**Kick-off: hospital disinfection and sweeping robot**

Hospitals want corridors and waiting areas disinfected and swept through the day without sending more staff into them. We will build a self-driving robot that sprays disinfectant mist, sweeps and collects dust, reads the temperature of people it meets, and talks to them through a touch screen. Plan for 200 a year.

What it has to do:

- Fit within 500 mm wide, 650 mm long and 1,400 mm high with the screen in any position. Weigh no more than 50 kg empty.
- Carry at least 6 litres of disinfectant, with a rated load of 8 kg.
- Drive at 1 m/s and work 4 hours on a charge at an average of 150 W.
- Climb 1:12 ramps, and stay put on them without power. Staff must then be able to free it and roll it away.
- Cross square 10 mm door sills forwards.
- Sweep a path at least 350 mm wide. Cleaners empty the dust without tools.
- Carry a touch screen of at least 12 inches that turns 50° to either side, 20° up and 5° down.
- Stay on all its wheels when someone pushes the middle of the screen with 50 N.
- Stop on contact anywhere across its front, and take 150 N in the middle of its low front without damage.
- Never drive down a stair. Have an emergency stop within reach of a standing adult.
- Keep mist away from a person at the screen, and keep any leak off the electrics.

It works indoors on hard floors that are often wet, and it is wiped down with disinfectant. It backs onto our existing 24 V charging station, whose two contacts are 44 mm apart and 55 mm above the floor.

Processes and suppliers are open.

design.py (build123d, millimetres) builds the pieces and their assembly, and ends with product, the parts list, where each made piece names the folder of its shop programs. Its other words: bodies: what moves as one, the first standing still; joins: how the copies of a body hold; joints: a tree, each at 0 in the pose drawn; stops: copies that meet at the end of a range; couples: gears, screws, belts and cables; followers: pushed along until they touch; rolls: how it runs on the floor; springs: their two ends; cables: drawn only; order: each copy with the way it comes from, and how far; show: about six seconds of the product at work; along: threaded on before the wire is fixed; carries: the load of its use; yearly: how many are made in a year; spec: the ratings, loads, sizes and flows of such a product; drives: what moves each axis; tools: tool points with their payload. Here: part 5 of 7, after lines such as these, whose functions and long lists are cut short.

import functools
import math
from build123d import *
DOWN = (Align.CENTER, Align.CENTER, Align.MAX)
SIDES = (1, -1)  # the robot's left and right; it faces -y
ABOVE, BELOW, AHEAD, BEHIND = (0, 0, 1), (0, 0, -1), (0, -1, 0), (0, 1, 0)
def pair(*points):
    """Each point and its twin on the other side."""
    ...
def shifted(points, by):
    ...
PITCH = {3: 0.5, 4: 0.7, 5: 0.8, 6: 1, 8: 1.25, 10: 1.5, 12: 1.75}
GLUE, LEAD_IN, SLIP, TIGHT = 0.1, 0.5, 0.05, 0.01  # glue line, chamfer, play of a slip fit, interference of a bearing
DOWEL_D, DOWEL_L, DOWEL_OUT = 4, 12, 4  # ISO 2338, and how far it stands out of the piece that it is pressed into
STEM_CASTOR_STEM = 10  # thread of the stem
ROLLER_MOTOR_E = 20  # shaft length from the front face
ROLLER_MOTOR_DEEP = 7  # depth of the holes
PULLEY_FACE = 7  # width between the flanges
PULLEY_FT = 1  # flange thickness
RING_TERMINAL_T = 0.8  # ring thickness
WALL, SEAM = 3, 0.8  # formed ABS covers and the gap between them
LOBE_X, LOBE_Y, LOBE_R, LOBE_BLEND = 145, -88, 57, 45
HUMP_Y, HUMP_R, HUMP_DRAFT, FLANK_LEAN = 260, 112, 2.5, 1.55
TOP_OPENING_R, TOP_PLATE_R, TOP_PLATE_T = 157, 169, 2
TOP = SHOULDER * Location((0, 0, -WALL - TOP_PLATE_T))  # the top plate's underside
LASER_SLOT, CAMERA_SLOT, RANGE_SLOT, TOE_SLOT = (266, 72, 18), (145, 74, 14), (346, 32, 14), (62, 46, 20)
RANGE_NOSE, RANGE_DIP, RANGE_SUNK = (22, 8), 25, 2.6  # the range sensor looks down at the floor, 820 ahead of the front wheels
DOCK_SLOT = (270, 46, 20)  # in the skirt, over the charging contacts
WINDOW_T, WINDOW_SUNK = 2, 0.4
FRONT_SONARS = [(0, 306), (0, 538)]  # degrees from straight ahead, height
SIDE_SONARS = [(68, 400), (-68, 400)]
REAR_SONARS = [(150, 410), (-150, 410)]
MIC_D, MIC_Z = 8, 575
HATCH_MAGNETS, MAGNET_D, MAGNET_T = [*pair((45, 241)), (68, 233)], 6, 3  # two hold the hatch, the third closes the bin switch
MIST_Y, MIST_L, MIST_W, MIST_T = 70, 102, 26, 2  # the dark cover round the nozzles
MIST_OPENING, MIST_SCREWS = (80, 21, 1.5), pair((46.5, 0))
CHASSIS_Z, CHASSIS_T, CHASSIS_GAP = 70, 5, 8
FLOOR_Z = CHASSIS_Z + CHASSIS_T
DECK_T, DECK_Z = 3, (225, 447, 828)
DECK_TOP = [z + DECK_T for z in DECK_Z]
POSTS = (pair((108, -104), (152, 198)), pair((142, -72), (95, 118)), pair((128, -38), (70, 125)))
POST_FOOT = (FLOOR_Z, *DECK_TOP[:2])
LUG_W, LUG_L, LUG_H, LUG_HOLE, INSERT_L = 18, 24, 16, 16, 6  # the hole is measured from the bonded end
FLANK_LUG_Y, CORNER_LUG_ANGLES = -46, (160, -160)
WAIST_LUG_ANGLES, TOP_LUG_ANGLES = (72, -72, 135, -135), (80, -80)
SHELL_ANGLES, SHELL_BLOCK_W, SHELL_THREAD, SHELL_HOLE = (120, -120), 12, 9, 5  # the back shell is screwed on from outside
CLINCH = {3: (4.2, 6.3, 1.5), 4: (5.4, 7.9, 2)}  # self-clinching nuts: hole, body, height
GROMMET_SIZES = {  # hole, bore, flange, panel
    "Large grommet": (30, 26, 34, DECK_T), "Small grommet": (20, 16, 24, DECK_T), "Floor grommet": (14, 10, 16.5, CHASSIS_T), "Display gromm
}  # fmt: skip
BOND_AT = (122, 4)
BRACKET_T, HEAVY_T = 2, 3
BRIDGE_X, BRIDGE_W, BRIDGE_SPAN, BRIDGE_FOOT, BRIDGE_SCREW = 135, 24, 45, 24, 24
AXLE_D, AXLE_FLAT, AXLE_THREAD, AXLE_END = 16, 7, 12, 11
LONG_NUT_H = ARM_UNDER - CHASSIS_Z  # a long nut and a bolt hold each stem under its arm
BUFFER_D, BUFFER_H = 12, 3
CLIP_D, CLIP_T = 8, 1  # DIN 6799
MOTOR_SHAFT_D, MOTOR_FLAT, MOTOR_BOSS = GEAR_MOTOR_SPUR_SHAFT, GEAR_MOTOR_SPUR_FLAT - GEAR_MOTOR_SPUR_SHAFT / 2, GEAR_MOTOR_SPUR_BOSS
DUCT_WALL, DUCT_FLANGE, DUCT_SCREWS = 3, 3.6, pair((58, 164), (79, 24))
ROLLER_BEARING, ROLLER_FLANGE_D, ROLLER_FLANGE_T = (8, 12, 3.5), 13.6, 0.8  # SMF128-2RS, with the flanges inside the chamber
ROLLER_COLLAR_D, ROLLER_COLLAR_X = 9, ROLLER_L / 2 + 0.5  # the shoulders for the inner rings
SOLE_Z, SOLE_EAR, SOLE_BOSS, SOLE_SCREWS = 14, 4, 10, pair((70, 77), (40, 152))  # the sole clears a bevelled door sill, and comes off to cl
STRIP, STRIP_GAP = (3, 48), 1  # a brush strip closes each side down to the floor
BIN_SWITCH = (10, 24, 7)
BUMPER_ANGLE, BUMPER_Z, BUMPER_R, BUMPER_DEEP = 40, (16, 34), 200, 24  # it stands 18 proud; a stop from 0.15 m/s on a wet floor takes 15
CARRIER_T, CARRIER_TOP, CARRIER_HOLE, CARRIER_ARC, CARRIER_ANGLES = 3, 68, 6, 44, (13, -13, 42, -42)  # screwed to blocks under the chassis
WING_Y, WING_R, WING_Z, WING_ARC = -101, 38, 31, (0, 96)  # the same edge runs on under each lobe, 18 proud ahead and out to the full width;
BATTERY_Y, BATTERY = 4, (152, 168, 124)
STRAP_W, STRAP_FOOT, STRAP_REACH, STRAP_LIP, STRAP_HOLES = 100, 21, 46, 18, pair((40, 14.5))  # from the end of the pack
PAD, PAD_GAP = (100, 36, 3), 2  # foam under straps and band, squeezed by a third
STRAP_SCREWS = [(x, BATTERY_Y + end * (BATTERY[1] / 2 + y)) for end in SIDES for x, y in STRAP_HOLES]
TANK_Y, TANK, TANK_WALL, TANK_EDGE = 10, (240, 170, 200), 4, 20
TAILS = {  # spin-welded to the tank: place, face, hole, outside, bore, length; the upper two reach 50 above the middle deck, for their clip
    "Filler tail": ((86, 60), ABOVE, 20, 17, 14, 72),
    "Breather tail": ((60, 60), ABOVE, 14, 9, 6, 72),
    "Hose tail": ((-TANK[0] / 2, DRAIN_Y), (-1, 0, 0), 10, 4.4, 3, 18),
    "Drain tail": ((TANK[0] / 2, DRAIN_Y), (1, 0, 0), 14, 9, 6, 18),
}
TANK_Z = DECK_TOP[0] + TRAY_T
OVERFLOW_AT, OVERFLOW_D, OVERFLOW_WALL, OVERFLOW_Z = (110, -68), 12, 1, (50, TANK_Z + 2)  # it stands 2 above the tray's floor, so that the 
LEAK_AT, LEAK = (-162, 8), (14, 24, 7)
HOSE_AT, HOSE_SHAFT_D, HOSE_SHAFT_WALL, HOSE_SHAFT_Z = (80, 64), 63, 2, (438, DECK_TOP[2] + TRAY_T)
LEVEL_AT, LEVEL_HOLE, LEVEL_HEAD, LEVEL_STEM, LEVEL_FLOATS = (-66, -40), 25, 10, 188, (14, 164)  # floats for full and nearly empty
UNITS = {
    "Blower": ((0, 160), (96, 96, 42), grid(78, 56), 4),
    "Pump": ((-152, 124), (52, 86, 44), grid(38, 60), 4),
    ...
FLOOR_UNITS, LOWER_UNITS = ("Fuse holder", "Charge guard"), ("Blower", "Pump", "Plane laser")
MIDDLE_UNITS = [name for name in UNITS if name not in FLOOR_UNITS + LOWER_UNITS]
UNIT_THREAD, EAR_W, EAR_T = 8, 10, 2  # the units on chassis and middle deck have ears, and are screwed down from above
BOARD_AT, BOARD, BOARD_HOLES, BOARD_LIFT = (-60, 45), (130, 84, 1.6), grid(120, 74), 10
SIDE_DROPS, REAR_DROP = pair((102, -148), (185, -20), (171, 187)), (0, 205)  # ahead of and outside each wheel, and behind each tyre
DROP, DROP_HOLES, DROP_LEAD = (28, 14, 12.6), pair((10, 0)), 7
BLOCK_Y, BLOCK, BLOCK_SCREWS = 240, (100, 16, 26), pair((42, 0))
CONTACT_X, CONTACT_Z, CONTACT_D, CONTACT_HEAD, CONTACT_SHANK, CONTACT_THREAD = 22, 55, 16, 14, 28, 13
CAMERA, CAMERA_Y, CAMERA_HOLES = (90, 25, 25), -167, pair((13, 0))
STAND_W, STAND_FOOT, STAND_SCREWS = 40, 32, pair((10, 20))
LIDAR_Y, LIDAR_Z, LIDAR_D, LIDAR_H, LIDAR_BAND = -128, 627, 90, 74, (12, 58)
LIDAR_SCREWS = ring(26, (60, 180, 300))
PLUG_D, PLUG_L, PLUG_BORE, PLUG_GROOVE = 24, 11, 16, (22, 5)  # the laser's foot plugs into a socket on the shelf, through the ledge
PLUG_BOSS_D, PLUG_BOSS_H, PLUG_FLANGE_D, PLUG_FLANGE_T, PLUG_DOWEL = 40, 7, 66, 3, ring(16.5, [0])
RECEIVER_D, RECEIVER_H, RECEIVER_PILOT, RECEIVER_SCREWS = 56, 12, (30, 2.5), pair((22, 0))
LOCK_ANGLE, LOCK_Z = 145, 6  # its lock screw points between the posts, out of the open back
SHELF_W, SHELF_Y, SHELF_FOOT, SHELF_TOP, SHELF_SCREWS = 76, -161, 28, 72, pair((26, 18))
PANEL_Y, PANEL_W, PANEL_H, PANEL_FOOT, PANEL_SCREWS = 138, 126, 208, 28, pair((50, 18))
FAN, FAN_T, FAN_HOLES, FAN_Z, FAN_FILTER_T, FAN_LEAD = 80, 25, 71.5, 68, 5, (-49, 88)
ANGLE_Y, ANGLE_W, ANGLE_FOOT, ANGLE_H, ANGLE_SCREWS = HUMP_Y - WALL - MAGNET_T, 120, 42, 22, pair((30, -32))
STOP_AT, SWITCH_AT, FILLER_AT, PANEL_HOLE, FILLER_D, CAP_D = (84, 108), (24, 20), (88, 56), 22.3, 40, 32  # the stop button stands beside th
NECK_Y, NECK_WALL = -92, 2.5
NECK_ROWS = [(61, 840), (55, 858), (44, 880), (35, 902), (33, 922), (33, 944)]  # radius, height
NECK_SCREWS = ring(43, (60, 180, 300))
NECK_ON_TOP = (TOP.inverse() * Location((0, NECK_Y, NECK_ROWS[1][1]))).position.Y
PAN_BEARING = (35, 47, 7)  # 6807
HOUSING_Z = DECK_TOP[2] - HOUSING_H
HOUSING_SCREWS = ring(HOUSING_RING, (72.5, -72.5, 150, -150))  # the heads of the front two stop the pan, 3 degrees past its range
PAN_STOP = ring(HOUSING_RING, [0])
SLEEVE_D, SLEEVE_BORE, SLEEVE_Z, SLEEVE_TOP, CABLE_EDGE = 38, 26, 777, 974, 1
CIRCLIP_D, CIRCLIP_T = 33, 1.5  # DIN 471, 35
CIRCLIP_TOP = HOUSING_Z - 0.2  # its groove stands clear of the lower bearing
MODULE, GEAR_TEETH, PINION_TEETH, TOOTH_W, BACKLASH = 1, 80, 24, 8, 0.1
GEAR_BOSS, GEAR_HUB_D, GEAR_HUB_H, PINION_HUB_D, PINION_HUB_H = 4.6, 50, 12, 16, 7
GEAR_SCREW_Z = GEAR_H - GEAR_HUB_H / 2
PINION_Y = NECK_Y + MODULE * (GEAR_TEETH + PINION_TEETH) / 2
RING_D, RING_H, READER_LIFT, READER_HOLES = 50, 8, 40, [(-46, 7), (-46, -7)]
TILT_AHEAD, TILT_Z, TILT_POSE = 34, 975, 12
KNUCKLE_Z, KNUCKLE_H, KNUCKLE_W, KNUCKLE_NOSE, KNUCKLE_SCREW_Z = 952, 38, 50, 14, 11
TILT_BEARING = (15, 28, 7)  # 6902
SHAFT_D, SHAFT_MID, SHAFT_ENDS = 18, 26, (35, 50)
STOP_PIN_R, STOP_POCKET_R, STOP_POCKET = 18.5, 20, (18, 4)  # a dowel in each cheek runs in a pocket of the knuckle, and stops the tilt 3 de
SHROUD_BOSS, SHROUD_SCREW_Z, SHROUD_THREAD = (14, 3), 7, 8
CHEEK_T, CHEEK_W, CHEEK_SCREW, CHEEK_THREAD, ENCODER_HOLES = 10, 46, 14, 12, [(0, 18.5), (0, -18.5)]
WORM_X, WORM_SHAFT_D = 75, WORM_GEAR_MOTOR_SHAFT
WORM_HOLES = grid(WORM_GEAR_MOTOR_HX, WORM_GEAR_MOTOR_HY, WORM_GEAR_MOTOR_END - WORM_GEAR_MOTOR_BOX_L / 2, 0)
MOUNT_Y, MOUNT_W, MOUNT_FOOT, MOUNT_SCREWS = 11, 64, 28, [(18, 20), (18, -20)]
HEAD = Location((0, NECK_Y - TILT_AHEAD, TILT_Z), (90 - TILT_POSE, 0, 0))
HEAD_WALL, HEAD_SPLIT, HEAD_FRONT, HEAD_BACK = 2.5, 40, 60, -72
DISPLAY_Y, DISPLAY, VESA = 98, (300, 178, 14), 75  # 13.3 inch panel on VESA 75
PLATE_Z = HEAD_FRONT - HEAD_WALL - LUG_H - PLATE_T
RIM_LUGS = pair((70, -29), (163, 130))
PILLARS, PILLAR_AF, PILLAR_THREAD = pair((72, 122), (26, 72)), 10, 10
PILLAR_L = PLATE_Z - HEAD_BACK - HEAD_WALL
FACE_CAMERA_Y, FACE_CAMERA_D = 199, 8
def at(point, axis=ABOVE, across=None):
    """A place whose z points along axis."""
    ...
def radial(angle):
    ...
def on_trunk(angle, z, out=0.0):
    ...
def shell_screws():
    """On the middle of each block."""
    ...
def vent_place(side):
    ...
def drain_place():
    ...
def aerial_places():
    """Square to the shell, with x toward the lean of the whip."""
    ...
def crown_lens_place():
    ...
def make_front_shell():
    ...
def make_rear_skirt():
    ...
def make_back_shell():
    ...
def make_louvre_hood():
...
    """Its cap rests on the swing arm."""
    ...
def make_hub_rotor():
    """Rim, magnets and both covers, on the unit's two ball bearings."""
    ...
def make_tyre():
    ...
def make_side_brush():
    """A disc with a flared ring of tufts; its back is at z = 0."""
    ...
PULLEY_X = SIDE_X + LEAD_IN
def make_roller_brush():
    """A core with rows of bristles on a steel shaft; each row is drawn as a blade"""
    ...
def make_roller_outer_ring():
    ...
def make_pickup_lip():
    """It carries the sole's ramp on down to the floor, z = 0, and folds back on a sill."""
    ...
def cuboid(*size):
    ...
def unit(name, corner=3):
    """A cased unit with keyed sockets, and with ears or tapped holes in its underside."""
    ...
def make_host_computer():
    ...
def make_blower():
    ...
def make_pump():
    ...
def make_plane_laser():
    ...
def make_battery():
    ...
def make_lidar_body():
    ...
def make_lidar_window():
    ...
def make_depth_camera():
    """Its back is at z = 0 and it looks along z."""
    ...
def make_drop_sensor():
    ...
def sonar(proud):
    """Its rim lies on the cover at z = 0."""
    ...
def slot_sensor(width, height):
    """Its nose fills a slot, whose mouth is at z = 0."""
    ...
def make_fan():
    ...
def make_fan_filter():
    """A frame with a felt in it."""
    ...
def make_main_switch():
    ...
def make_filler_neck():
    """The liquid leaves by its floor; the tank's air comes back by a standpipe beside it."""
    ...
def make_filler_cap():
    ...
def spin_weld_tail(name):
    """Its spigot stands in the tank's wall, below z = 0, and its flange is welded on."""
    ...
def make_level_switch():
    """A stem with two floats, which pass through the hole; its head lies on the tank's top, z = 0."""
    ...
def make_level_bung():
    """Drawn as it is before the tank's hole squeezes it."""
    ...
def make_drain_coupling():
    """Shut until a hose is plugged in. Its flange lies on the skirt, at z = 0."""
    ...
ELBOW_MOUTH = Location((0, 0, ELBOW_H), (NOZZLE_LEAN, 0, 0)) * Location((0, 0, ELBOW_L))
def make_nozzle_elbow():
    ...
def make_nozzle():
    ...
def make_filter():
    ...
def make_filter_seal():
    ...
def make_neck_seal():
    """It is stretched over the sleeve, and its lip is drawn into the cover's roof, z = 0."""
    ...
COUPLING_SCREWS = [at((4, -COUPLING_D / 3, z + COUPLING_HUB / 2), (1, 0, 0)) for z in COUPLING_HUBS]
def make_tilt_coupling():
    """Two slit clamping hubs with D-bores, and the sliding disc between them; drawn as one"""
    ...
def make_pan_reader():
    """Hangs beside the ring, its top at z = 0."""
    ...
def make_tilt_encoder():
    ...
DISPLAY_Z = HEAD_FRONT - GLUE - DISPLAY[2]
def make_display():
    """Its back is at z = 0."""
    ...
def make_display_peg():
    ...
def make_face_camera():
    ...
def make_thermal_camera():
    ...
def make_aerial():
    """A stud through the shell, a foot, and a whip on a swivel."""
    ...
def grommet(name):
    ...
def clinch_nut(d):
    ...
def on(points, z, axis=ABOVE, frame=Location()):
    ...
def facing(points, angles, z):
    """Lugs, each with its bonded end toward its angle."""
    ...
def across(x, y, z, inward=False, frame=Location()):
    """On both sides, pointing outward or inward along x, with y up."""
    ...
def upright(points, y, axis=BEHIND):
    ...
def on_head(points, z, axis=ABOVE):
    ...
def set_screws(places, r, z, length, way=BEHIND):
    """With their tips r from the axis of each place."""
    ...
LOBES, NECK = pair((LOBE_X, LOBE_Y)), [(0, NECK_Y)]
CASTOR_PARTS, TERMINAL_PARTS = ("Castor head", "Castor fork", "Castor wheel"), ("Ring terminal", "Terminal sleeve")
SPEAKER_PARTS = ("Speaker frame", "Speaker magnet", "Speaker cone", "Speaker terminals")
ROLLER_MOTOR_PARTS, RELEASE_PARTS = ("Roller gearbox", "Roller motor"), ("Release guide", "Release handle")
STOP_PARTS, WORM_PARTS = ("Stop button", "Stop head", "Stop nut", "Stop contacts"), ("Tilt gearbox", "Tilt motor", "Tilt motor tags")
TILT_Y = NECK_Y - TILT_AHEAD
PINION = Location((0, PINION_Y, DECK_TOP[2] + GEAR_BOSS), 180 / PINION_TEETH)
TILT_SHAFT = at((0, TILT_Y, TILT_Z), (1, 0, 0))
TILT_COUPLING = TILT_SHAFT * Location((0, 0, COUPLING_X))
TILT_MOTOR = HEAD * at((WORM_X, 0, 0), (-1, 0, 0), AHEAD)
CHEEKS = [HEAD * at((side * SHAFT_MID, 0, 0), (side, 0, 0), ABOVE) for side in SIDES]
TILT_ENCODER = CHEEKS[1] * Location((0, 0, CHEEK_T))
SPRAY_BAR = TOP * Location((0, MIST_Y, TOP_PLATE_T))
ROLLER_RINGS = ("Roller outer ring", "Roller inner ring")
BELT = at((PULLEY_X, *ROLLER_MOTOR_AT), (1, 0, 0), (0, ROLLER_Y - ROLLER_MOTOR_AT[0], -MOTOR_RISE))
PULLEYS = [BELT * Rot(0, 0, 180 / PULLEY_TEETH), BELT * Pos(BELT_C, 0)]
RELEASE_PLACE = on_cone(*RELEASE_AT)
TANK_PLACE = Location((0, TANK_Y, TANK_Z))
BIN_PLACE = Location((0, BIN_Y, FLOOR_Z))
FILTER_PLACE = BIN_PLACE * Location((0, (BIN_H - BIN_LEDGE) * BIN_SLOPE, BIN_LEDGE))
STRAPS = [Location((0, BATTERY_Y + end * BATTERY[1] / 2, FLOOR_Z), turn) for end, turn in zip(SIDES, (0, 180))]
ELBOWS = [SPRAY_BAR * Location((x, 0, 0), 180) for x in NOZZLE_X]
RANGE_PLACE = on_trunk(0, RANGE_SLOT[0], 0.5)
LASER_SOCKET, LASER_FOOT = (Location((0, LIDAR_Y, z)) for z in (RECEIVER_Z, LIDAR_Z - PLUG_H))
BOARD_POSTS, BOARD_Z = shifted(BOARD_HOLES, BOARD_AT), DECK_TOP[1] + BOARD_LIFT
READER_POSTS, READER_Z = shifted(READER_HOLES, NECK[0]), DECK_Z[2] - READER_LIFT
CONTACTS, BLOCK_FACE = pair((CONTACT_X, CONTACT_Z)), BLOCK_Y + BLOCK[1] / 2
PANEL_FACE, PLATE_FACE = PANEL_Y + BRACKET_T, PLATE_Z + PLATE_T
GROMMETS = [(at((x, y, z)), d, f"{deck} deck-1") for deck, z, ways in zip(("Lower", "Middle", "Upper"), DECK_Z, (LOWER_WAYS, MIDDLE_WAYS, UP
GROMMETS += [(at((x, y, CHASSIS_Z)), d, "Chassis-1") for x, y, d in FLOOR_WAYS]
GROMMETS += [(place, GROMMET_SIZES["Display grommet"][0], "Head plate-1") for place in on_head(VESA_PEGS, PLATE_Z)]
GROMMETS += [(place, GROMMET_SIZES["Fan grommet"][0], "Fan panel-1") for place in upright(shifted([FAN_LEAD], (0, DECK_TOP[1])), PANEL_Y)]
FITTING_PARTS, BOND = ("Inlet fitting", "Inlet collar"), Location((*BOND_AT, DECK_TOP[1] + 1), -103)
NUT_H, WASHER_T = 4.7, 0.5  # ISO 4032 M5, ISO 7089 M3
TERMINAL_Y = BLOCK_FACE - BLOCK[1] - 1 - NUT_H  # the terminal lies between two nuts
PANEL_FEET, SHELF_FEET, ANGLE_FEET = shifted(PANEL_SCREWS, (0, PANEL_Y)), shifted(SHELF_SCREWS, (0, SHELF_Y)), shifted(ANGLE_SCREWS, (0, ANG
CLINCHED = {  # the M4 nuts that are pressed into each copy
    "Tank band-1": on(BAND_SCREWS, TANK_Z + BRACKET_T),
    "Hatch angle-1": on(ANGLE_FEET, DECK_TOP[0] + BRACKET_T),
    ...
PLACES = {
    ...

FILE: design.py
    "Roller brush": [PULLEYS[1] * Pos(0, 0, -PULLEY_X)],
    **{name: across(ROLLER_COLLAR_X, *ROLLER_AT) for name in ROLLER_RINGS},
    "Pulley": PULLEYS,
    "Pulley set screw": [pulley * PULLEY_SET for pulley in PULLEYS],
    "Roller belt": [BELT * Pos(0, 0, PULLEY_L - PULLEY_FT - PULLEY_FACE / 2)],
    "Nozzle screw": on(DUCT_SCREWS, CHASSIS_Z - DUCT_FLANGE, BELOW),
    "Drop sensor": [Location((x, y, CHASSIS_Z), 90) for x, y in SIDE_DROPS] + on([REAR_DROP], CHASSIS_Z),
    "Drop sensor screw": on(DROP_SCREWS, CHASSIS_Z - DROP[2], BELOW),
    "Contact block": on([(0, BLOCK_Y)], CHASSIS_Z),
    "Block screw": on(shifted(BLOCK_SCREWS, (0, BLOCK_Y)), CHASSIS_Z - BLOCK[2], BELOW),
    "Charging contact": upright(CONTACTS, BLOCK_FACE + CONTACT_HEAD, AHEAD),
    "Contact washer": upright(CONTACTS, BLOCK_FACE - BLOCK[1], AHEAD) + on([BOND_AT], DECK_TOP[1]),
    **{name: [place * Rot(0, 0, 180) for place in upright(CONTACTS, TERMINAL_Y, AHEAD)] + [BOND] for name in TERMINAL_PARTS},
    "Contact nut": upright(CONTACTS, TERMINAL_Y + NUT_H, AHEAD) + upright(CONTACTS, TERMINAL_Y - RING_TERMINAL_T, AHEAD),
    "Bond screw": [BOND * Location((0, 0, RING_TERMINAL_T))],
    "Bond nut": on([BOND_AT], DECK_Z[1], BELOW),
    "Battery": on([(0, BATTERY_Y)], FLOOR_Z),
    "Battery strap": STRAPS,
    "Foam pad": [strap * at((0, PAD[1] / 2 - STRAP_REACH, BATTERY[2] + PAD_GAP), BELOW) for strap in STRAPS] + on([(0, TANK_Y)], TANK_Z + BAND_Z - BRACKET_T / 2, BELOW),
    "Strap screw": on(STRAP_SCREWS, FLOOR_Z + BRACKET_T),
    "Camera stand": on([(0, CAMERA_Y)], FLOOR_Z),
    "Stand screw": on(shifted(STAND_SCREWS, (0, CAMERA_Y)), FLOOR_Z + BRACKET_T),
    "Depth camera": upright([(0, CAMERA_SLOT[0])], CAMERA_Y, AHEAD),
    "Camera screw": upright(shifted(CAMERA_HOLES, (0, CAMERA_SLOT[0])), CAMERA_Y + BRACKET_T),
    **{name: on(points, z) for name, points, z in zip(("Lower post", "Middle post", "Upper post"), POSTS, POST_FOOT)},
    "Post foot screw": [place for points, z in zip(POSTS, (CHASSIS_Z, *DECK_Z)) for place in on(points, z, BELOW)],
    "Post top screw": [place for points, z in zip(POSTS, DECK_TOP) for place in on(points, z)],
    **{name: on([(0, 0)], z) for name, z in zip(("Lower deck", "Middle deck", "Upper deck"), DECK_Z)},
    **{name: on([UNITS[name][0]], TANK_Z if name == "Pump" else z) for names, z in zip((FLOOR_UNITS, LOWER_UNITS, MIDDLE_UNITS), POST_FOOT) for name in names},
    "Floor unit screw": on(unit_screws(*FLOOR_UNITS), FLOOR_Z + EAR_T),
    "Lower unit screw": on(unit_screws("Blower") + ANGLE_FEET, DECK_Z[0], BELOW),
    "Tray screw": on(TRAY_SCREWS, DECK_Z[0], BELOW),
    "Plane laser screw": on(unit_screws("Plane laser"), DECK_Z[0], BELOW),
    "Middle unit screw": on(MIDDLE_UNIT_SCREWS, DECK_TOP[1] + EAR_T),
    "Bracket screw": on(SHELF_FEET + PANEL_FEET, DECK_Z[1], BELOW),
    "Hatch angle": on([(0, ANGLE_Y)], DECK_TOP[0]),
    "Bin hood": [BIN_PLACE],
    "Bin gasket": [BIN_PLACE * GASKET_ON_BIN],
    "Dust bin": [BIN_PLACE],
    "Dust filter": [FILTER_PLACE],
    "Filter seal": [FILTER_PLACE],
    "Hatch": [at((0, HUMP_Y - WALL, 0), BEHIND, (-1, 0, 0))],
    "Hatch magnet": upright(HATCH_MAGNETS, ANGLE_Y),
    "Bin switch": on([(HATCH_MAGNETS[2][0], ANGLE_Y - 3 - BIN_SWITCH[1] / 2)], DECK_TOP[0]),
    "Drip tray": on([(0, 0)], DECK_TOP[0]),
    "Overflow pipe": on([OVERFLOW_AT], OVERFLOW_Z[0]),
    "Leak sensor": on([LEAK_AT], TANK_Z),
    "Top tray": on([(0, 0)], DECK_TOP[2]),
    "Hose shaft": on([HOSE_AT], HOSE_SHAFT_Z[0]),
    "Tank": [TANK_PLACE],
    "Tank band": [TANK_PLACE],
    **{name: [TANK_PLACE * on_tank(place, face)] for name, (place, face, *_) in TAILS.items()},
    **dict.fromkeys(("Level switch", "Level bung"), [TANK_PLACE * on_tank(LEVEL_AT, ABOVE)]),
    "Drain coupling": [drain_place() * Location((0, 0, GLUE))],
    **{name: [SPRAY_BAR * BAR_INLET.location] for name in FITTING_PARTS},
    **{name: [place for place, d, _ in GROMMETS if d == hole] for name, (hole, *_) in GROMMET_SIZES.items()},
    "Clinch nut": [place for places in CLINCHED.values() for place in places],
    "Speaker nut": upright(shifted(SPEAKER_SCREWS, (0, DECK_TOP[1])), PANEL_Y, AHEAD),
    "Control board": on([BOARD_AT], BOARD_Z),
    "Board standoff": on(BOARD_POSTS, DECK_TOP[1]),
    "Board screw": on(BOARD_POSTS, DECK_Z[1], BELOW) + on(BOARD_POSTS, BOARD_Z + BOARD[2]),
    "Laser shelf": on([(0, SHELF_Y)], DECK_TOP[1]),
    "Laser socket": [LASER_SOCKET],
    "Socket screw": on(RECEIVER_SCREWS, -HEAVY_T, BELOW, LASER_SOCKET),
    "Lock screw": set_screws([LASER_SOCKET], PLUG_GROOVE[0] / 2, LOCK_Z, 20, radial(LOCK_ANGLE)),
    "Laser foot": [LASER_FOOT],
    "Laser screw": on(LIDAR_SCREWS, PLUG_L + PLUG_BOSS_H, BELOW, LASER_FOOT),
    "Dowel": on(PLUG_DOWEL, PLUG_L - DOWEL_OUT, frame=LASER_FOOT) + [cheek * Location((-STOP_PIN_R, 0, -DOWEL_OUT)) for cheek in CHEEKS],
    "Spatial laser": on([(0, LIDAR_Y)], LIDAR_Z),
    "Spatial laser window": on([(0, LIDAR_Y)], LIDAR_Z + LIDAR_BAND[0]),
    "Fan panel": on([(0, PANEL_Y)], DECK_TOP[1]),
    "Fan": upright([(0, DECK_TOP[1] + FAN_Z)], PANEL_FACE),
    "Fan filter": upright([(0, DECK_TOP[1] + FAN_Z)], PANEL_FACE + FAN_T),
    "Fan screw": upright(shifted(FAN_SCREWS, (0, DECK_TOP[1])), PANEL_FACE + FAN_T + FAN_FILTER_T),
    **{name: upright(shifted(SPEAKERS, (0, DECK_TOP[1])), PANEL_FACE) for name in SPEAKER_PARTS},
    "Speaker screw": upright(shifted(SPEAKER_SCREWS, (0, DECK_TOP[1])), PANEL_FACE + 0.8),
    "Duct gasket": upright([(0, AIR_MID)], PANEL_FACE),
    "Top bridge": on(pair((BRIDGE_X, 0)), DECK_TOP[2]),
    "Bridge screw": on(BRIDGE_FEET, DECK_Z[2], BELOW),
    "Pan housing": on(NECK, HOUSING_Z),
    "Housing screw": on(shifted(HOUSING_SCREWS, NECK[0]), DECK_TOP[2]),
    **{name: on(NECK, DECK_TOP[2] - PAN_BEARING[2]) + on(NECK, HOUSING_Z) for name in ("Pan outer ring", "Pan inner ring")},
    "Neck sleeve": on(NECK, SLEEVE_Z),
    "Sleeve circlip": on(NECK, CIRCLIP_TOP - CIRCLIP_T),
    "Pan gear": on(NECK, DECK_TOP[2]),
    "Gear screw": across(GEAR_HUB_D / 2, NECK_Y, DECK_TOP[2] + GEAR_SCREW_Z),
    "Pan stop screw": on(shifted(PAN_STOP, NECK[0]), DECK_TOP[2] + GEAR_BOSS + TOOTH_W),
    "Pan motor": [Location((0, PINION_Y, DECK_Z[2]), 180)],
    "Pan motor shaft": [PINION * Location((0, 0, -DECK_T - GEAR_BOSS))],
    "Pan motor screw": on(PAN_MOTOR_SCREWS, DECK_TOP[2] + WASHER_T),
    "Pan pinion": [PINION],
    "Pinion set screw": set_screws([PINION], MOTOR_FLAT, PINION_SET_Z, 5),
    "Pan encoder ring": on(NECK, READER_Z - RING_H),
    "Pan encoder reader": on(NECK, READER_Z),
    "Reader standoff": on(READER_POSTS, READER_Z),
    "Reader screw": on(READER_POSTS, DECK_TOP[2]) + on(READER_POSTS, READER_Z - RING_H, BELOW),
    **{name: [Location()] for name in ("Front shell", "Rear skirt", "Back shell", "Shoulder rim", "Bumper carrier", "Air duct", "Collar seal", "Waist seal", "Left seal", "Right seal")},
    "Louvre hood": [Rot(0, 0, 180)],
    **{name: [RELEASE_PLACE] for name in RELEASE_PARTS},
    "Bumper": on([(0, 0)], BUMPER_Z[0]),
    "Left corner carrier": on(LOBES[:1], 0),
    "Right corner carrier": on(LOBES[1:], 0),
    "Corner bumper": [Location((side * LOBE_X, WING_Y, WING_Z), side * WING_MID) for side in SIDES],
    "Bumper block": facing(BUMPER_BLOCKS, CARRIER_ANGLES, CHASSIS_Z - LUG_H),
    "Bumper block screw": on(BUMPER_BLOCKS, FLOOR_Z),
    "Carrier screw": [on_carrier(angle, CARRIER_SCREW_Z) for angle in CARRIER_ANGLES],
    "Square lug": facing(BASE_LUGS, (FLANK_ANGLE, -FLANK_ANGLE, *CORNER_LUG_ANGLES), FLOOR_Z) + [HEAD * p for p in facing(RIM_LUGS, (90, -90, 0, 0), PLATE_FACE)],
    "Slant lug": facing(WAIST_LUGS, WAIST_LUG_ANGLES, WAIST_LUG_Z),
    "Top lug": facing(TOP_LUGS, TOP_LUG_ANGLES, TOP_LUG_Z),
    **{name: on(TOP_LUGS, TOP_LUG_Z, BELOW) for name in ("Top lug insert", "Top lug screw")},
    "Square lug insert": on(BASE_LUGS, FLOOR_Z, BELOW) + on_head(RIM_LUGS, PLATE_FACE, BELOW),
    "Square lug screw": on(BASE_LUGS, CHASSIS_Z, BELOW) + on_head(RIM_LUGS, PLATE_Z, BELOW),
    "Slant lug screw": on(WAIST_LUGS, DECK_TOP[1] + CLINCH[4][2]),
    "Shell block": [place for points, z in zip(SHELL_BLOCKS, SHELL_BLOCK_Z) for place in facing(points, SHELL_ANGLES, z)],
    "Shell block screw": on(SHELL_BLOCKS[0], DECK_Z[1], BELOW) + on(SHELL_BLOCKS[1], DECK_TOP[2]),
    "Shell screw": shell_screws(),
    "Laser window": [on_trunk(0, LASER_SLOT[0], -WINDOW_SUNK)],
    "Camera window": [on_trunk(0, CAMERA_SLOT[0], -WINDOW_SUNK)],
    "Range holder": [RANGE_PLACE],
    "Range sensor": [RANGE_PLACE * RANGE_AIM],
    "Toe sensor": [on_trunk(0, TOE_SLOT[0])],
    "Dock sensor": upright([(0, DOCK_SLOT[0])], HUMP_Y),
    "Sonar": [on_trunk(angle, z, 0.6) for angle, z in FRONT_SONARS + REAR_SONARS],
    "Side sonar": [on_trunk(angle, z, 0.6) for angle, z in SIDE_SONARS],
    "Microphone": [on_trunk(0, MIC_Z)],
    "Vent grille": [vent_place(side) * Location((0, 0, GLUE)) for side in SIDES],
    "Top plate": [TOP],
    "Top screw": on(BRIDGE_SCREWS, TOP_PLATE_T, frame=TOP),
    "Neck cover": on([(0, NECK_ON_TOP)], TOP_PLATE_T, frame=TOP),
    "Neck cover screw": on(shifted(NECK_SCREWS, (0, NECK_ON_TOP)), 0, BELOW, TOP),
    "Spray bar": [SPRAY_BAR],
    "Spray cover": [SPRAY_BAR],
    "Cover screw": on(MIST_SCREWS, MIST_T, frame=SPRAY_BAR),
    "Cover nut": on(MIST_SCREWS, -TOP_PLATE_T, BELOW, SPRAY_BAR),
    "Nozzle elbow": ELBOWS,
    "Mist nozzle": [elbow * ELBOW_MOUTH for elbow in ELBOWS],
    **{name: [TOP * Location((*STOP_AT, TOP_PLATE_T), 90)] for name in STOP_PARTS},
    **{name: on([point], TOP_PLATE_T, frame=TOP) for name, point in (("Main switch", SWITCH_AT), ("Filler neck", FILLER_AT), ("Filler cap", FILLER_AT))},
    "Panel nut": on([SWITCH_AT], 0, BELOW, TOP) + [drain_place() * at((0, 0, -WALL - GLUE), BELOW), RELEASE_PLACE * at((0, 0, -WALL - 0.5), BELOW)],
    "Filler nut": on([FILLER_AT], 0, BELOW, TOP),
    "Neck seal": on(NECK, NECK_ROWS[-1][1]),
    "Neck knuckle": on(NECK, KNUCKLE_Z),
    "Knuckle screw": across(KNUCKLE_W / 2, NECK_Y, KNUCKLE_Z + KNUCKLE_SCREW_Z),
    "Neck shroud": on([(0, TILT_Y)], TILT_Z),
    "Shroud screw": upright([(0, TILT_Z + SHROUD_SCREW_Z)], TILT_Y + SHROUD_FOOT + SHROUD_BOSS[1]),
    "Tilt shaft": [TILT_SHAFT],
    "Shaft screw": on([(0, TILT_Y)], KNUCKLE_Z + KNUCKLE_H),
    "Tilt coupling": [TILT_COUPLING],
    "Coupling screw": [TILT_COUPLING * place for place in COUPLING_SCREWS],
    "Tilt magnet": [TILT_SHAFT * at((0, 0, 3 - SHAFT_ENDS[0]), BELOW)],
    **{name: CHEEKS for name in ("Tilt cheek", "Tilt outer ring", "Tilt inner ring")},
    "Tilt encoder": [TILT_ENCODER],
    "Encoder screw": on(ENCODER_HOLES, 4, frame=TILT_ENCODER),
    **{name: [TILT_MOTOR] for name in WORM_PARTS},
    "Tilt motor shaft": [at((WORM_X, TILT_Y, TILT_Z), (-1, 0, 0), ABOVE)],
    "Tilt motor screw": on(WORM_HOLES, BRACKET_T, frame=TILT_MOTOR),
    "Motor mount": [HEAD * at((WORM_X, MOUNT_Y, PLATE_Z), BELOW, (-1, 0, 0))],
    "Mount screw": on_head(shifted(MOUNT_SCREWS, (WORM_X, MOUNT_Y)), PLATE_FACE),
    "Head plate": on_head([(0, 0)], PLATE_Z),
    "Cheek screw": on_head(CHEEK_SCREWS, PLATE_FACE),
    "Head pillar": on_head(PILLARS, PLATE_Z - PILLAR_L),
    "Pillar screw": on_head(PILLARS, PLATE_FACE) + on_head(PILLARS, HEAD_BACK, BELOW),
    "Display": on_head([(0, DISPLAY_Y)], DISPLAY_Z),
    "Display peg": on_head(VESA_PEGS, DISPLAY_Z),
    **{name: [HEAD] for name in ("Head rim", "Head back", "Crown")},
    "Face glass": on_head([(0, 0)], HEAD_FRONT),
    "Face camera": on_head([(0, FACE_CAMERA_Y)], HEAD_FRONT - HEAD_WALL),
    "Thermal camera": [HEAD * crown_lens_place()],
    "Aerial": [HEAD * place for place in aerial_places()],
    "Aerial nut": [HEAD * place * at((0, 0, -HEAD_WALL - 0.1), BELOW) for place in aerial_places()],
}

FASTENERS = {  # each has a nylon locking patch, which is not drawn
    "Axle set screw": "ISO4026 M6x12",
    "Gear screw": "ISO7380 M4x12",
    "Housing screw": "ISO4762 M4x8",
    "Hub set screw": "ISO4026 M4x6",
    "Beam screw": "ISO4762 M5x35",
    "Slant lug screw": "ISO7380 M4x20",
    "Top lug screw": "ISO4762 M4x25",
    "Brush screw": "ISO7380 M4x16",
    **dict.fromkeys(("Pinion set screw", "Pulley set screw"), "ISO4026 M3x5"),
    "Seat screw": "ISO4762 M4x16",
    "Block screw": "ISO4762 M4x30",
    "Fan screw": "ISO4762 M4x35",
    "Laser screw": "ISO10642 M4x10",
    "Lock screw": "ISO4762 M4x20",
    "Castor bolt": "ISO4762 M10x30",
    "Knuckle screw": "ISO7380 M5x12",
    **dict.fromkeys(("Bond screw", "Damper screw"), "ISO7380 M5x10"),
    "Drop sensor screw": "ISO4762 M3x16",
    "Reader screw": "ISO7380 M3x12",
    "Encoder screw": "ISO7380 M3x10",
    **dict.fromkeys(("Pan stop screw", "Coupling screw"), "ISO4762 M4x12"),
    **dict.fromkeys(("Post foot screw", "Post top screw"), "ISO4762 M5x16"),
    **dict.fromkeys(("Shaft screw", "Axle block screw"), "ISO4762 M5x20"),
    **dict.fromkeys(("Clevis screw", "Strap screw"), "ISO7380 M5x8"),
    **dict.fromkeys(("Square lug screw", "Shell block screw", "Shell screw", "Cheek screw", "Pillar screw", "Bumper block screw", "Carrier screw", "Socket screw", "Shroud screw", "Sole screw", "Tray screw"), "ISO7380 M4x10"),
    **dict.fromkeys(("Nozzle screw", "Stand screw", "Lower unit screw", "Middle unit screw", "Bracket screw", "Bridge screw", "Mount screw"), "ISO7380 M4x8"),
    **dict.fromkeys(("Top screw", "Tilt motor screw", "Floor unit screw"), "ISO7380 M4x6"),
    **dict.fromkeys(("Camera screw", "Plane laser screw", "Brush motor screw", "Roller motor screw"), "ISO7380 M3x8"),
    **dict.fromkeys(("Board screw", "Speaker screw", "Pan motor screw", "Cover screw"), "ISO7380 M3x6"),
}


def placed(name, piece=None):
    piece = piece or screw(FASTENERS[name])
    return [place * piece for place in PLACES[name]]


if __name__ == "__main__":
    assembly = Compound(children=[
        *placed("Chassis", make_chassis()),  # Chassis
        *placed("Castor head", make_stem_castor_head()),  # Castor head
        *placed("Castor fork", make_stem_castor_fork()),  # Castor fork
        *placed("Castor wheel", make_stem_castor_wheel()),  # Castor wheel
        *placed("Axle beam", make_axle_beam()),  # Axle beam
        *placed("Beam screw"),  # Beam screw
        *placed("Omni wheel", make_omni_wheel()),  # Omni wheel
        *placed("Shoulder screw", make_shoulder_screw()),  # Shoulder screw
        *placed("Long nut", hexagon(17, STEM_CASTOR_STEM, LONG_NUT_H)),  # Long nut
        *placed("Castor bolt"),  # Castor bolt
        *placed("Arm clevis", make_arm_clevis()),  # Arm clevis
        *placed("Clevis screw"),  # Clevis screw

        *placed("Arm buffer", tube(BUFFER_D, 0, BUFFER_H, DOWN)),  # Arm buffer
        *placed("Swing arm", make_swing_arm()),  # Swing arm
        *placed("Arm bush", make_arm_bush()),  # Arm bush
        *placed("Pivot pin", make_pivot_pin()),  # Pivot pin
        *placed("Pin clip", clip(16, CLIP_D, CLIP_T, 6.8)),  # Pin clip
        *placed("Axle block", make_axle_block()),  # Axle block
        *placed("Axle block screw"),  # Axle block screw
        *placed("Hub stator", make_hub_stator()),  # Hub stator
        *placed("Hub brake", make_hub_brake()),  # Hub brake
        *placed("Brake lever", make_brake_lever()),  # Brake lever
        *placed("Hub rotor", make_hub_rotor()),  # Hub rotor
        *placed("Tyre", make_tyre()),  # Tyre
        *placed("Axle washer", tube(24, 13, 2.5)),  # Axle washer
        *placed("Axle nut", hexagon(18, AXLE_THREAD, 6)),  # Axle nut
        *placed("Axle set screw"),  # Axle set screw
        *placed("Spring seat", make_spring_seat()),  # Spring seat
        *placed("Seat screw"),  # Seat screw
        *placed("Wheel spring", make_wheel_spring()),  # Wheel spring
        *placed("Damper", make_damper()),  # Damper
        *placed("Damper rod", make_damper_rod()),  # Damper rod
        *placed("Damper screw"),  # Damper screw
        *placed("Brush motor", make_gear_motor_spur_motor()),  # Brush motor
        *placed("Brush shaft", make_gear_motor_spur_shaft()),  # Brush shaft
        *placed("Motor washer", tube(7, 3.2, WASHER_T)),  # Motor washer
        *placed("Brush motor screw"),  # Brush motor screw
        *placed("Brush hub", make_brush_hub()),  # Brush hub
        *placed("Hub set screw"),  # Hub set screw
        *placed("Side brush", make_side_brush()),  # Side brush
        *placed("Brush screw"),  # Brush screw
        *placed("Floor nozzle", make_floor_nozzle()),  # Floor nozzle
        *placed("Nozzle sole", make_nozzle_sole()),  # Nozzle sole
        *placed("Pick-up lip", make_pickup_lip()),  # Pick-up lip
        *placed("Brush strip", cuboid(*STRIP, SOLE_Z - STRIP_GAP)),  # Brush strip
        *placed("Sole insert", tube(5, 4, INSERT_L, DOWN)),  # Sole insert
        *placed("Sole screw"),  # Sole screw
        *placed("Roller gearbox", make_roller_motor_gearbox()),  # Roller gearbox
        *placed("Roller motor", make_roller_motor_motor()),  # Roller motor
        *placed("Roller motor shaft", flatted_shaft(-ROLLER_MOTOR_DEEP, ROLLER_MOTOR_E)),  # Roller motor shaft
        *placed("Roller motor screw"),  # Roller motor screw
        *placed("Roller brush", make_roller_brush()),  # Roller brush
        *placed("Roller outer ring", make_roller_outer_ring()),  # Roller outer ring
        *placed("Roller inner ring", inner_ring(ROLLER_BEARING)),  # Roller inner ring
        *placed("Pulley", make_pulley()),  # Pulley
        *placed("Pulley set screw"),  # Pulley set screw
        *placed("Roller belt", make_belt()),  # Roller belt
        *placed("Nozzle screw"),  # Nozzle screw
        *placed("Drop sensor", make_drop_sensor()),  # Drop sensor
        *placed("Drop sensor screw"),  # Drop sensor screw
        *placed("Contact block", make_contact_block()),  # Contact block
        *placed("Block screw"),  # Block screw
        *placed("Charging contact", make_charging_contact()),  # Charging contact
        *placed("Contact washer", tube(10, 5.3, 1)),  # Contact washer
        *placed("Ring terminal", make_ring_terminal_terminal()),  # Ring terminal
        *placed("Terminal sleeve", make_ring_terminal_sleeve()),  # Terminal sleeve
        *placed("Contact nut", hexagon(8, 5, NUT_H)),  # Contact nut
        *placed("Bond screw"),  # Bond screw
        *placed("Bond nut", hexagon(8, 5, NUT_H)),  # Bond nut
        *placed("Battery", make_battery()),  # Battery
        *placed("Battery strap", make_battery_strap()),  # Battery strap
        *placed("Foam pad", make_foam_pad()),  # Foam pad
        *placed("Strap screw"),  # Strap screw
        *placed("Camera stand", make_camera_stand()),  # Camera stand
        *placed("Stand screw"),  # Stand screw
        *placed("Depth camera", make_depth_camera()),  # Depth camera
        *placed("Camera screw"),  # Camera screw
        *placed("Lower post", make_lower_post()),  # Lower post
        *placed("Middle post", make_middle_post()),  # Middle post
        *placed("Upper post", make_upper_post()),  # Upper post
        *placed("Post foot screw"),  # Post foot screw
        *placed("Post top screw"),  # Post top screw
        *placed("Lower deck", make_lower_deck()),  # Lower deck
        *placed("Middle deck", make_middle_deck()),  # Middle deck
        *placed("Upper deck", make_upper_deck()),  # Upper deck
        *placed("Blower", make_blower()),  # Blower
        *placed("Pump", make_pump()),  # Pump
        *placed("Plane laser", make_plane_laser()),  # Plane laser
        *placed("Host computer", make_host_computer()),  # Host computer
        *placed("Wheel driver", unit("Wheel driver")),  # Wheel driver
        *placed("Safety relay", unit("Safety relay")),  # Safety relay
        *placed("Edge relay", unit("Edge relay")),  # Edge relay
        *placed("Fuse holder", unit("Fuse holder")),  # Fuse holder
        *placed("Charge guard", unit("Charge guard")),  # Charge guard
        *placed("Contactor", unit("Contactor")),  # Contactor
        *placed("Floor unit screw"),  # Floor unit screw
        *placed("Lower unit screw"),  # Lower unit screw
        *placed("Tray screw"),  # Tray screw
        *placed("Plane laser screw"),  # Plane laser screw
        *placed("Middle unit screw"),  # Middle unit screw
        *placed("Bracket screw"),  # Bracket screw
        *placed("Hatch angle", make_hatch_angle()),  # Hatch angle
        *placed("Bin hood", make_bin_hood()),  # Bin hood
        *placed("Bin gasket", make_bin_gasket()),  # Bin gasket
        *placed("Dust bin", make_dust_bin()),  # Dust bin
        *placed("Dust filter", make_filter()),  # Dust filter
        *placed("Filter seal", make_filter_seal()),  # Filter seal
        *placed("Hatch", make_hatch()),  # Hatch
        *placed("Hatch magnet", tube(MAGNET_D, 0, MAGNET_T)),  # Hatch magnet
        *placed("Bin switch", cuboid(*BIN_SWITCH)),  # Bin switch
        *placed("Drip tray", make_drip_tray()),  # Drip tray
        *placed("Overflow pipe", make_overflow_pipe()),  # Overflow pipe
        *placed("Leak sensor", cuboid(*LEAK)),  # Leak sensor
        *placed("Top tray", make_top_tray()),  # Top tray
        *placed("Hose shaft", make_hose_shaft()),  # Hose shaft
        *placed("Tank", make_tank()),  # Tank
        *placed("Tank band", make_tank_band()),  # Tank band
        *placed("Filler tail", spin_weld_tail("Filler tail")),  # Filler tail
        *placed("Breather tail", spin_weld_tail("Breather tail")),  # Breather tail
        *placed("Hose tail", spin_weld_tail("Hose tail")),  # Hose tail
        *placed("Drain tail", spin_weld_tail("Drain tail")),  # Drain tail
        *placed("Level switch", make_level_switch()),  # Level switch
        *placed("Level bung", make_level_bung()),  # Level bung
        *placed("Drain coupling", make_drain_coupling()),  # Drain coupling
        *placed("Inlet fitting", make_push_in_fitting_body()),  # Inlet fitting
        *placed("Inlet collar", make_push_in_fitting_collar()),  # Inlet collar
        *placed("Large grommet", grommet("Large grommet")),  # Large grommet
        *placed("Small grommet", grommet("Small grommet")),  # Small grommet
        *placed("Floor grommet", grommet("Floor grommet")),  # Floor grommet
        *placed("Display grommet", grommet("Display grommet")),  # Display grommet
        *placed("Fan grommet", grommet("Fan grommet")),  # Fan grommet
        *placed("Clinch nut", clinch_nut(4)),  # Clinch nut
        *placed("Speaker nut", clinch_nut(3)),  # Speaker nut
        *placed("Control board", make_control_board()),  # Control board
        *placed("Board standoff", hexagon(5.5, 3, BOARD_LIFT)),  # Board standoff
        *placed("Board screw"),  # Board screw
        *placed("Laser shelf", make_laser_shelf()),  # Laser shelf
        *placed("Laser socket", make_laser_socket()),  # Laser socket
        *placed("Socket screw"),  # Socket screw
        *placed("Lock screw"),  # Lock screw
        *placed("Laser foot", make_laser_foot()),  # Laser foot
        *placed("Dowel", make_dowel()),  # Dowel
        *placed("Laser screw"),  # Laser screw
        *placed("Spatial laser", make_lidar_body()),  # Spatial laser
        *placed("Spatial laser window", make_lidar_window()),  # Spatial laser window
        *placed("Fan panel", make_fan_panel()),  # Fan panel
        *placed("Fan", make_fan()),  # Fan
        *placed("Fan filter", make_fan_filter()),  # Fan filter
        *placed("Fan screw"),  # Fan screw
        *placed("Speaker frame", make_speaker_frame_frame()),  # Speaker frame
        *placed("Speaker magnet", make_speaker_frame_magnet()),  # Speaker magnet
        *placed("Speaker cone", make_speaker_frame_cone()),  # Speaker cone
        *placed("Speaker terminals", make_speaker_frame_terminals()),  # Speaker terminals
        *placed("Speaker screw"),  # Speaker screw
        *placed("Duct gasket", make_duct_gasket()),  # Duct gasket
        *placed("Top bridge", make_top_bridge()),  # Top bridge
        *placed("Bridge screw"),  # Bridge screw
        *placed("Pan housing", make_pan_housing()),  # Pan housing
        *placed("Housing screw"),  # Housing screw
        *placed("Pan outer ring", outer_ring(PAN_BEARING)),  # Pan outer ring
        *placed("Pan inner ring", inner_ring(PAN_BEARING)),  # Pan inner ring
        *placed("Neck sleeve", make_neck_sleeve()),  # Neck sleeve
        *placed("Sleeve circlip", clip(40, CIRCLIP_D, CIRCLIP_T, 4)),  # Sleeve circlip
        *placed("Pan gear", make_pan_gear()),  # Pan gear
        *placed("Gear screw"),  # Gear screw
        *placed("Pan stop screw"),  # Pan stop screw
        *placed("Pan motor", make_gear_motor_spur_motor()),  # Pan motor
        *placed("Pan motor shaft", make_gear_motor_spur_shaft()),  # Pan motor shaft
        *placed("Pan motor screw"),  # Pan motor screw
        *placed("Pan pinion", make_pan_pinion()),  # Pan pinion
        *placed("Pinion set screw"),  # Pinion set screw
        *placed("Pan encoder ring", tube(RING_D, PAN_BEARING[0] + 2 * SLIP, RING_H)),  # Pan encoder ring
        *placed("Pan encoder reader", make_pan_reader()),  # Pan encoder reader
        *placed("Reader standoff", hexagon(5.5, 3, READER_LIFT)),  # Reader standoff
        *placed("Reader screw"),  # Reader screw
        *placed("Front shell", make_front_shell()),  # Front shell
        *placed("Rear skirt", make_rear_skirt()),  # Rear skirt
        *placed("Back shell", make_back_shell()),  # Back shell
        *placed("Shoulder rim", make_shoulder_rim()),  # Shoulder rim
        *placed("Air duct", make_air_duct()),  # Air duct
        *placed("Louvre hood", make_louvre_hood()),  # Louvre hood
        *placed("Collar seal", make_collar_seal()),  # Collar seal
        *placed("Waist seal", make_waist_seal()),  # Waist seal
        *placed("Left seal", side_seal(1)),  # Left seal
        *placed("Right seal", side_seal(-1)),  # Right seal
        *placed("Release guide", make_release_guide()),  # Release guide
        *placed("Release handle", make_release_handle()),  # Release handle
        *placed("Bumper carrier", make_bumper_carrier()),  # Bumper carrier
        *placed("Bumper block", make_bumper_block()),  # Bumper block
        *placed("Bumper block screw"),  # Bumper block screw
        *placed("Carrier screw"),  # Carrier screw
        *placed("Bumper", safety_edge(BUMPER_R, BUMPER_ANGLE)),  # Bumper
        *placed("Left corner carrier", make_left_corner_carrier()),  # Left corner carrier
        *placed("Right corner carrier", make_right_corner_carrier()),  # Right corner carrier
        *placed("Corner bumper", safety_edge(WING_R, WING_HALF)),  # Corner bumper
        *placed("Square lug", make_square_lug()),  # Square lug
        *placed("Slant lug", make_slant_lug()),  # Slant lug
        *placed("Square lug insert", tube(5, 4, INSERT_L, DOWN)),  # Square lug insert
        *placed("Square lug screw"),  # Square lug screw
        *placed("Slant lug screw"),  # Slant lug screw
        *placed("Top lug", make_top_lug()),  # Top lug
        *placed("Top lug insert", tube(5, 4, INSERT_L, DOWN)),  # Top lug insert
        *placed("Top lug screw"),  # Top lug screw
        *placed("Shell block", make_shell_block()),  # Shell block
        *placed("Shell block screw"),  # Shell block screw
        *placed("Shell screw"),  # Shell screw
        *placed("Laser window", make_laser_window()),  # Laser window
        *placed("Camera window", make_camera_window()),  # Camera window
        *placed("Range holder", make_range_holder()),  # Range holder
        *placed("Range sensor", slot_sensor(*RANGE_NOSE)),  # Range sensor
        *placed("Toe sensor", slot_sensor(*TOE_SLOT[1:])),  # Toe sensor
        *placed("Dock sensor", slot_sensor(*DOCK_SLOT[1:])),  # Dock sensor
        *placed("Sonar", sonar(2)),  # Sonar
        *placed("Side sonar", sonar(7)),  # Side sonar
        *placed("Microphone", tube(MIC_D - GLUE, 0, 7, DOWN)),  # Microphone
        *placed("Vent grille", make_vent_grille()),  # Vent grille
        *placed("Top plate", make_top_plate()),  # Top plate
        *placed("Top screw"),  # Top screw
        *placed("Neck cover", make_neck_cover()),  # Neck cover
        *placed("Neck cover screw", make_tapping_screw()),  # Neck cover screw
        *placed("Spray bar", make_spray_bar()),  # Spray bar
        *placed("Spray cover", make_spray_cover()),  # Spray cover
        *placed("Cover screw"),  # Cover screw
        *placed("Cover nut", clinch_nut(3)),  # Cover nut
        *placed("Nozzle elbow", make_nozzle_elbow()),  # Nozzle elbow
        *placed("Mist nozzle", make_nozzle()),  # Mist nozzle
        *placed("Stop button", make_emergency_stop_body()),  # Stop button
        *placed("Stop head", make_emergency_stop_head()),  # Stop head
        *placed("Stop nut", make_emergency_stop_nut()),  # Stop nut
        *placed("Stop contacts", make_emergency_stop_contacts()),  # Stop contacts
        *placed("Main switch", make_main_switch()),  # Main switch
        *placed("Filler neck", make_filler_neck()),  # Filler neck
        *placed("Filler cap", make_filler_cap()),  # Filler cap
        *placed("Panel nut", hexagon(26, 22, 5)),  # Panel nut
        *placed("Filler nut", hexagon(46, FILLER_D, 6)),  # Filler nut
        *placed("Neck seal", make_neck_seal()),  # Neck seal
        *placed("Neck knuckle", make_neck_knuckle()),  # Neck knuckle
        *placed("Knuckle screw"),  # Knuckle screw
        *placed("Neck shroud", make_neck_shroud()),  # Neck shroud
        *placed("Shroud screw"),  # Shroud screw
        *placed("Tilt shaft", make_tilt_shaft()),  # Tilt shaft
        *placed("Shaft screw"),  # Shaft screw
        *placed("Tilt coupling", make_tilt_coupling()),  # Tilt coupling
        *placed("Coupling screw"),  # Coupling screw
        *placed("Tilt magnet", tube(MAGNET_D, 0, MAGNET_T)),  # Tilt magnet
        *placed("Tilt cheek", make_tilt_cheek()),  # Tilt cheek
        *placed("Tilt outer ring", outer_ring(TILT_BEARING)),  # Tilt outer ring
        *placed("Tilt inner ring", inner_ring(TILT_BEARING)),  # Tilt inner ring
        *placed("Tilt encoder", make_tilt_encoder()),  # Tilt encoder
        *placed("Encoder screw"),  # Encoder screw
        *placed("Tilt gearbox", make_worm_gear_motor_gearbox()),  # Tilt gearbox
        *placed("Tilt motor", make_worm_gear_motor_motor()),  # Tilt motor
        *placed("Tilt motor tags", make_worm_gear_motor_tags()),  # Tilt motor tags
        *placed("Tilt motor shaft", make_worm_gear_motor_shaft()),  # Tilt motor shaft
        *placed("Tilt motor screw"),  # Tilt motor screw
        *placed("Motor mount", make_motor_mount()),  # Motor mount
        *placed("Mount screw"),  # Mount screw
        *placed("Head plate", make_head_plate()),  # Head plate
        *placed("Cheek screw"),  # Cheek screw
        *placed("Head pillar", make_head_pillar()),  # Head pillar
        *placed("Pillar screw"),  # Pillar screw
        *placed("Display", make_display()),  # Display
        *placed("Display peg", make_display_peg()),  # Display peg
        *placed("Head rim", make_head_rim()),  # Head rim
        *placed("Head back", make_head_back()),  # Head back
        *placed("Crown", make_crown()),  # Crown
        *placed("Face glass", make_face_glass()),  # Face glass
        *placed("Face camera", make_face_camera()),  # Face camera
        *placed("Thermal camera", make_thermal_camera()),  # Thermal camera
        *placed("Aerial", make_aerial()),  # Aerial
        *placed("Aerial nut", hexagon(10, 6, 3)),  # Aerial nut
    ])  # fmt: skip


# ---------------------------------------------------------------- the product


def every(*names):
    return [f"{name}-{k + 1}" for name in names for k in range(len(PLACES[name]))]


def some(name, *numbers):
    return [f"{name}-{k}" for k in numbers]


def place_of(copy):
    name, _, number = copy.rpartition("-")
    return PLACES[name][int(number) - 1]


def xyz(vector):
    return [round(v, 4) + 0.0 for v in Vector(vector)]


def point(copy, *local):
    return xyz((place_of(copy) * Location(local)).position)


def heading(copy, way=ABOVE):
    return xyz(Vector(point(copy, *way)) - Vector(point(copy, 0, 0, 0)))


def made(material, finish, *names):
    return {name: {"folder": name.lower().replace(" ", "_"), "material": material, "finish": finish} for name in names}


def bought(what, material, finish, grams, *threads):
    return {"bought": what, "material": material, "finish": finish, "grams": grams, **({"threads": [t for group in threads for t in group]} if threads else {})}


def thread(points, d, start, end, male=False, pitch=None):
    return [{"male": male, "d": d, "pitch": pitch or PITCH[d], "from": [x, y, start], "to": [x, y, end]} for x, y in points]


def tapped(places, d, start, end):
    """Threads down the axes of places."""
    return [{"male": False, "d": d, "pitch": PITCH[d], "from": xyz((p * Pos(0, 0, -start)).position), "to": xyz((p * Pos(0, 0, -end)).position)} for p in places]


def cased(name, what, material, finish, grams):
    threads = [thread(UNITS[name][2], UNITS[name][3], 0, UNIT_THREAD)] if name in LOWER_UNITS else []
    return {name: bought(what, material, finish, grams, *threads)}


MIDDLE = [(0, 0)]
WHITE, DARK, BLACK = "#f3f2ee plastic", "#383834 plastic", "black plastic"
HUB_MOTOR = "brushless hub motor 24 V 150 W, 165 mm tyre, 4 N m, 10 N m peak, Hall sensors, 1024 line encoder and spring-applied 4 N m brake with hand release lever"
LEVEL_SWITCH = "float level switch with two reed contacts 24 V and three leads, push-in EPDM bung for a 25 mm hole"
CASTOR, DUST_FILTER = "swivel castor, stem or bolt hole 50 x 18, M10 x 15, 40 kg", "pleated HEPA dust filter 130 x 132 x 14 with foam edge"
GEAR_MOTOR = "gear motor 37 mm, 24 V, 100 rpm, 0.35 N m"
ROLLER_DRIVE, RELEASE = "planetary gear motor 36 mm, 24 V, 1100 rpm, 0.2 N m", "twist-lock pull handle M22 x 1.5 for two Bowden cables, 20 mm stroke, with a 24 V NC contact"
DAMPER, SAFETY_EDGE = "hydraulic damper 16 x 78, stroke 15, 1000 N s/m inward, free return, cushioned end", "safety edge 18 x 24, self-adhesive, 24 V, with 8.2 kohm end resistor"
SPEAKER, TERMINAL = "waterproof full-range loudspeaker 52 x 52 x 32, 8 ohm, 5 W, IP65 from the front", "crimp ring terminal M5, blue, 1.5-2.5 mm2"
WORM_MOTOR = "worm gear motor 24 V 10 rpm, 3.5 N m, 58 x 40, shaft 8 mm"
ROLLER_RING = "flanged ball bearing SMF128-2RS, 8 x 12 x 3.5, stainless"
PAN_RING, LIDAR = "thin section ball bearing 6807-2RS, 35 x 47 x 7", "3D laser scanner, 16 lines, 12 V 8 W"
STOP, FITTING = "emergency stop button 22 mm, 40 mm head, twist release, 2 NC, IP65", "push-in fitting G1/8, 6 mm tube, straight, 10 bar"

pieces = {
    **made("ABS", WHITE, "Front shell", "Rear skirt", "Back shell", "Shoulder rim", "Head rim", "Head back", "Hatch", "Square lug", "Slant lug", "Top lug"),
    **made("ABS", "#f3f2ee paint", "Neck cover"),
    **made("PA12", "#f3f2ee paint", "Crown", "Neck shroud", "Louvre hood"),
    **made("PA12", "dark grey plastic", "Floor nozzle", "Nozzle sole", "Bin hood", "Range holder", "Left corner carrier", "Right corner carrier"),
    **made("PA12", "dark grey paint", "Air duct", "Top tray"),
    **made("ABS", "grey plastic", "Dust bin", "Drip tray"),
    **made("PVC", "grey plastic", "Hose shaft", "Overflow pipe"),
    **made("ABS", DARK, "Vent grille", "Spray cover"),
    **made("acrylic", DARK, "Face glass", "Laser window", "Camera window"),
    **made("PVC", BLACK, "Spray bar"),
    **made("HDPE", "#e6e8e4 plastic", "Tank"),
    **made("acetal (POM)", BLACK, "Spring seat", "Contact block"),
    **made("acetal (POM)", "white plastic", "Pan gear"),
    **made("foam", "dark grey foam", "Bin gasket", "Duct gasket", "Foam pad"),
    **made("mild steel S235", "dark grey paint", "Chassis"),
    **made("mild steel S235", "zinc steel", "Arm clevis"),
    **made("steel DC01", "zinc steel", "Battery strap", "Tank band", "Camera stand", "Laser shelf", "Fan panel", "Hatch angle", "Top bridge", "Motor mount"),
    **made("aluminium 5052-H32", "aluminium", "Lower deck", "Middle deck", "Upper deck", "Head plate"),
    **made("aluminium 5052-H32", "#c2b8ac paint", "Top plate"),
    **made("aluminium 5052-H32", "#4a4643 paint", "Bumper carrier"),
    **made("aluminium 6063-T6", "aluminium", "Lower post", "Middle post", "Upper post"),
    **made("aluminium 6061-T6", "aluminium", "Swing arm", "Brush hub", "Pan housing", "Neck knuckle", "Tilt cheek", "Head pillar", "Shell block"),
    **made("aluminium 6061-T6", "aluminium", "Axle block", "Axle beam", "Bumper block", "Laser foot", "Laser socket"),
    **made("stainless steel 303", "stainless steel", "Pivot pin", "Tilt shaft"),
    **made("stainless steel 304", "stainless steel", "Neck sleeve"),
    **made("brass C360", "brass", "Pan pinion"),
    **made("brass C360", "nickel", "Charging contact"),
    **made("spring steel", "blackened steel", "Wheel spring"),
    **made("FR4", "green plastic", "Control board"),
    **{name: {"bought": size} for name, size in FASTENERS.items()},
    **{name: {"bought": size} for name, size in (
        ("Arm buffer", "FOOT 12x3"), ("Pin clip", "DIN6799 8"), ("Axle washer", "ISO7089 M12"), ("Axle nut", "ISO4035 M12"), ("Contact washer", "ISO7089 M5"), ("Contact nut", "ISO4032 M5"),
        ("Motor washer", "ISO7089 M3"), ("Bond nut", "ISO4032 M5"), ("Aerial nut", "ISO4035 M6"), ("Speaker nut", "CLINCH M3"), ("Cover nut", "CLINCH M3"), ("Top lug insert", "INSERT M4x6"), ("Sole insert", "INSERT M4x6"),
        ("Clinch nut", "CLINCH M4"), ("Square lug insert", "INSERT M4x6"), ("Neck cover screw", "TAPPING 2.9x9.5"), ("Dowel", "ISO2338 4x12"), ("Hatch magnet", "MAGNET 6x3"),
        ("Tilt outer ring", "BEARING 6902"), ("Tilt inner ring", "BEARING 6902"), ("Tilt magnet", "MAGNET 6x3"),  # the magnet's poles lie across its diameter
    )},
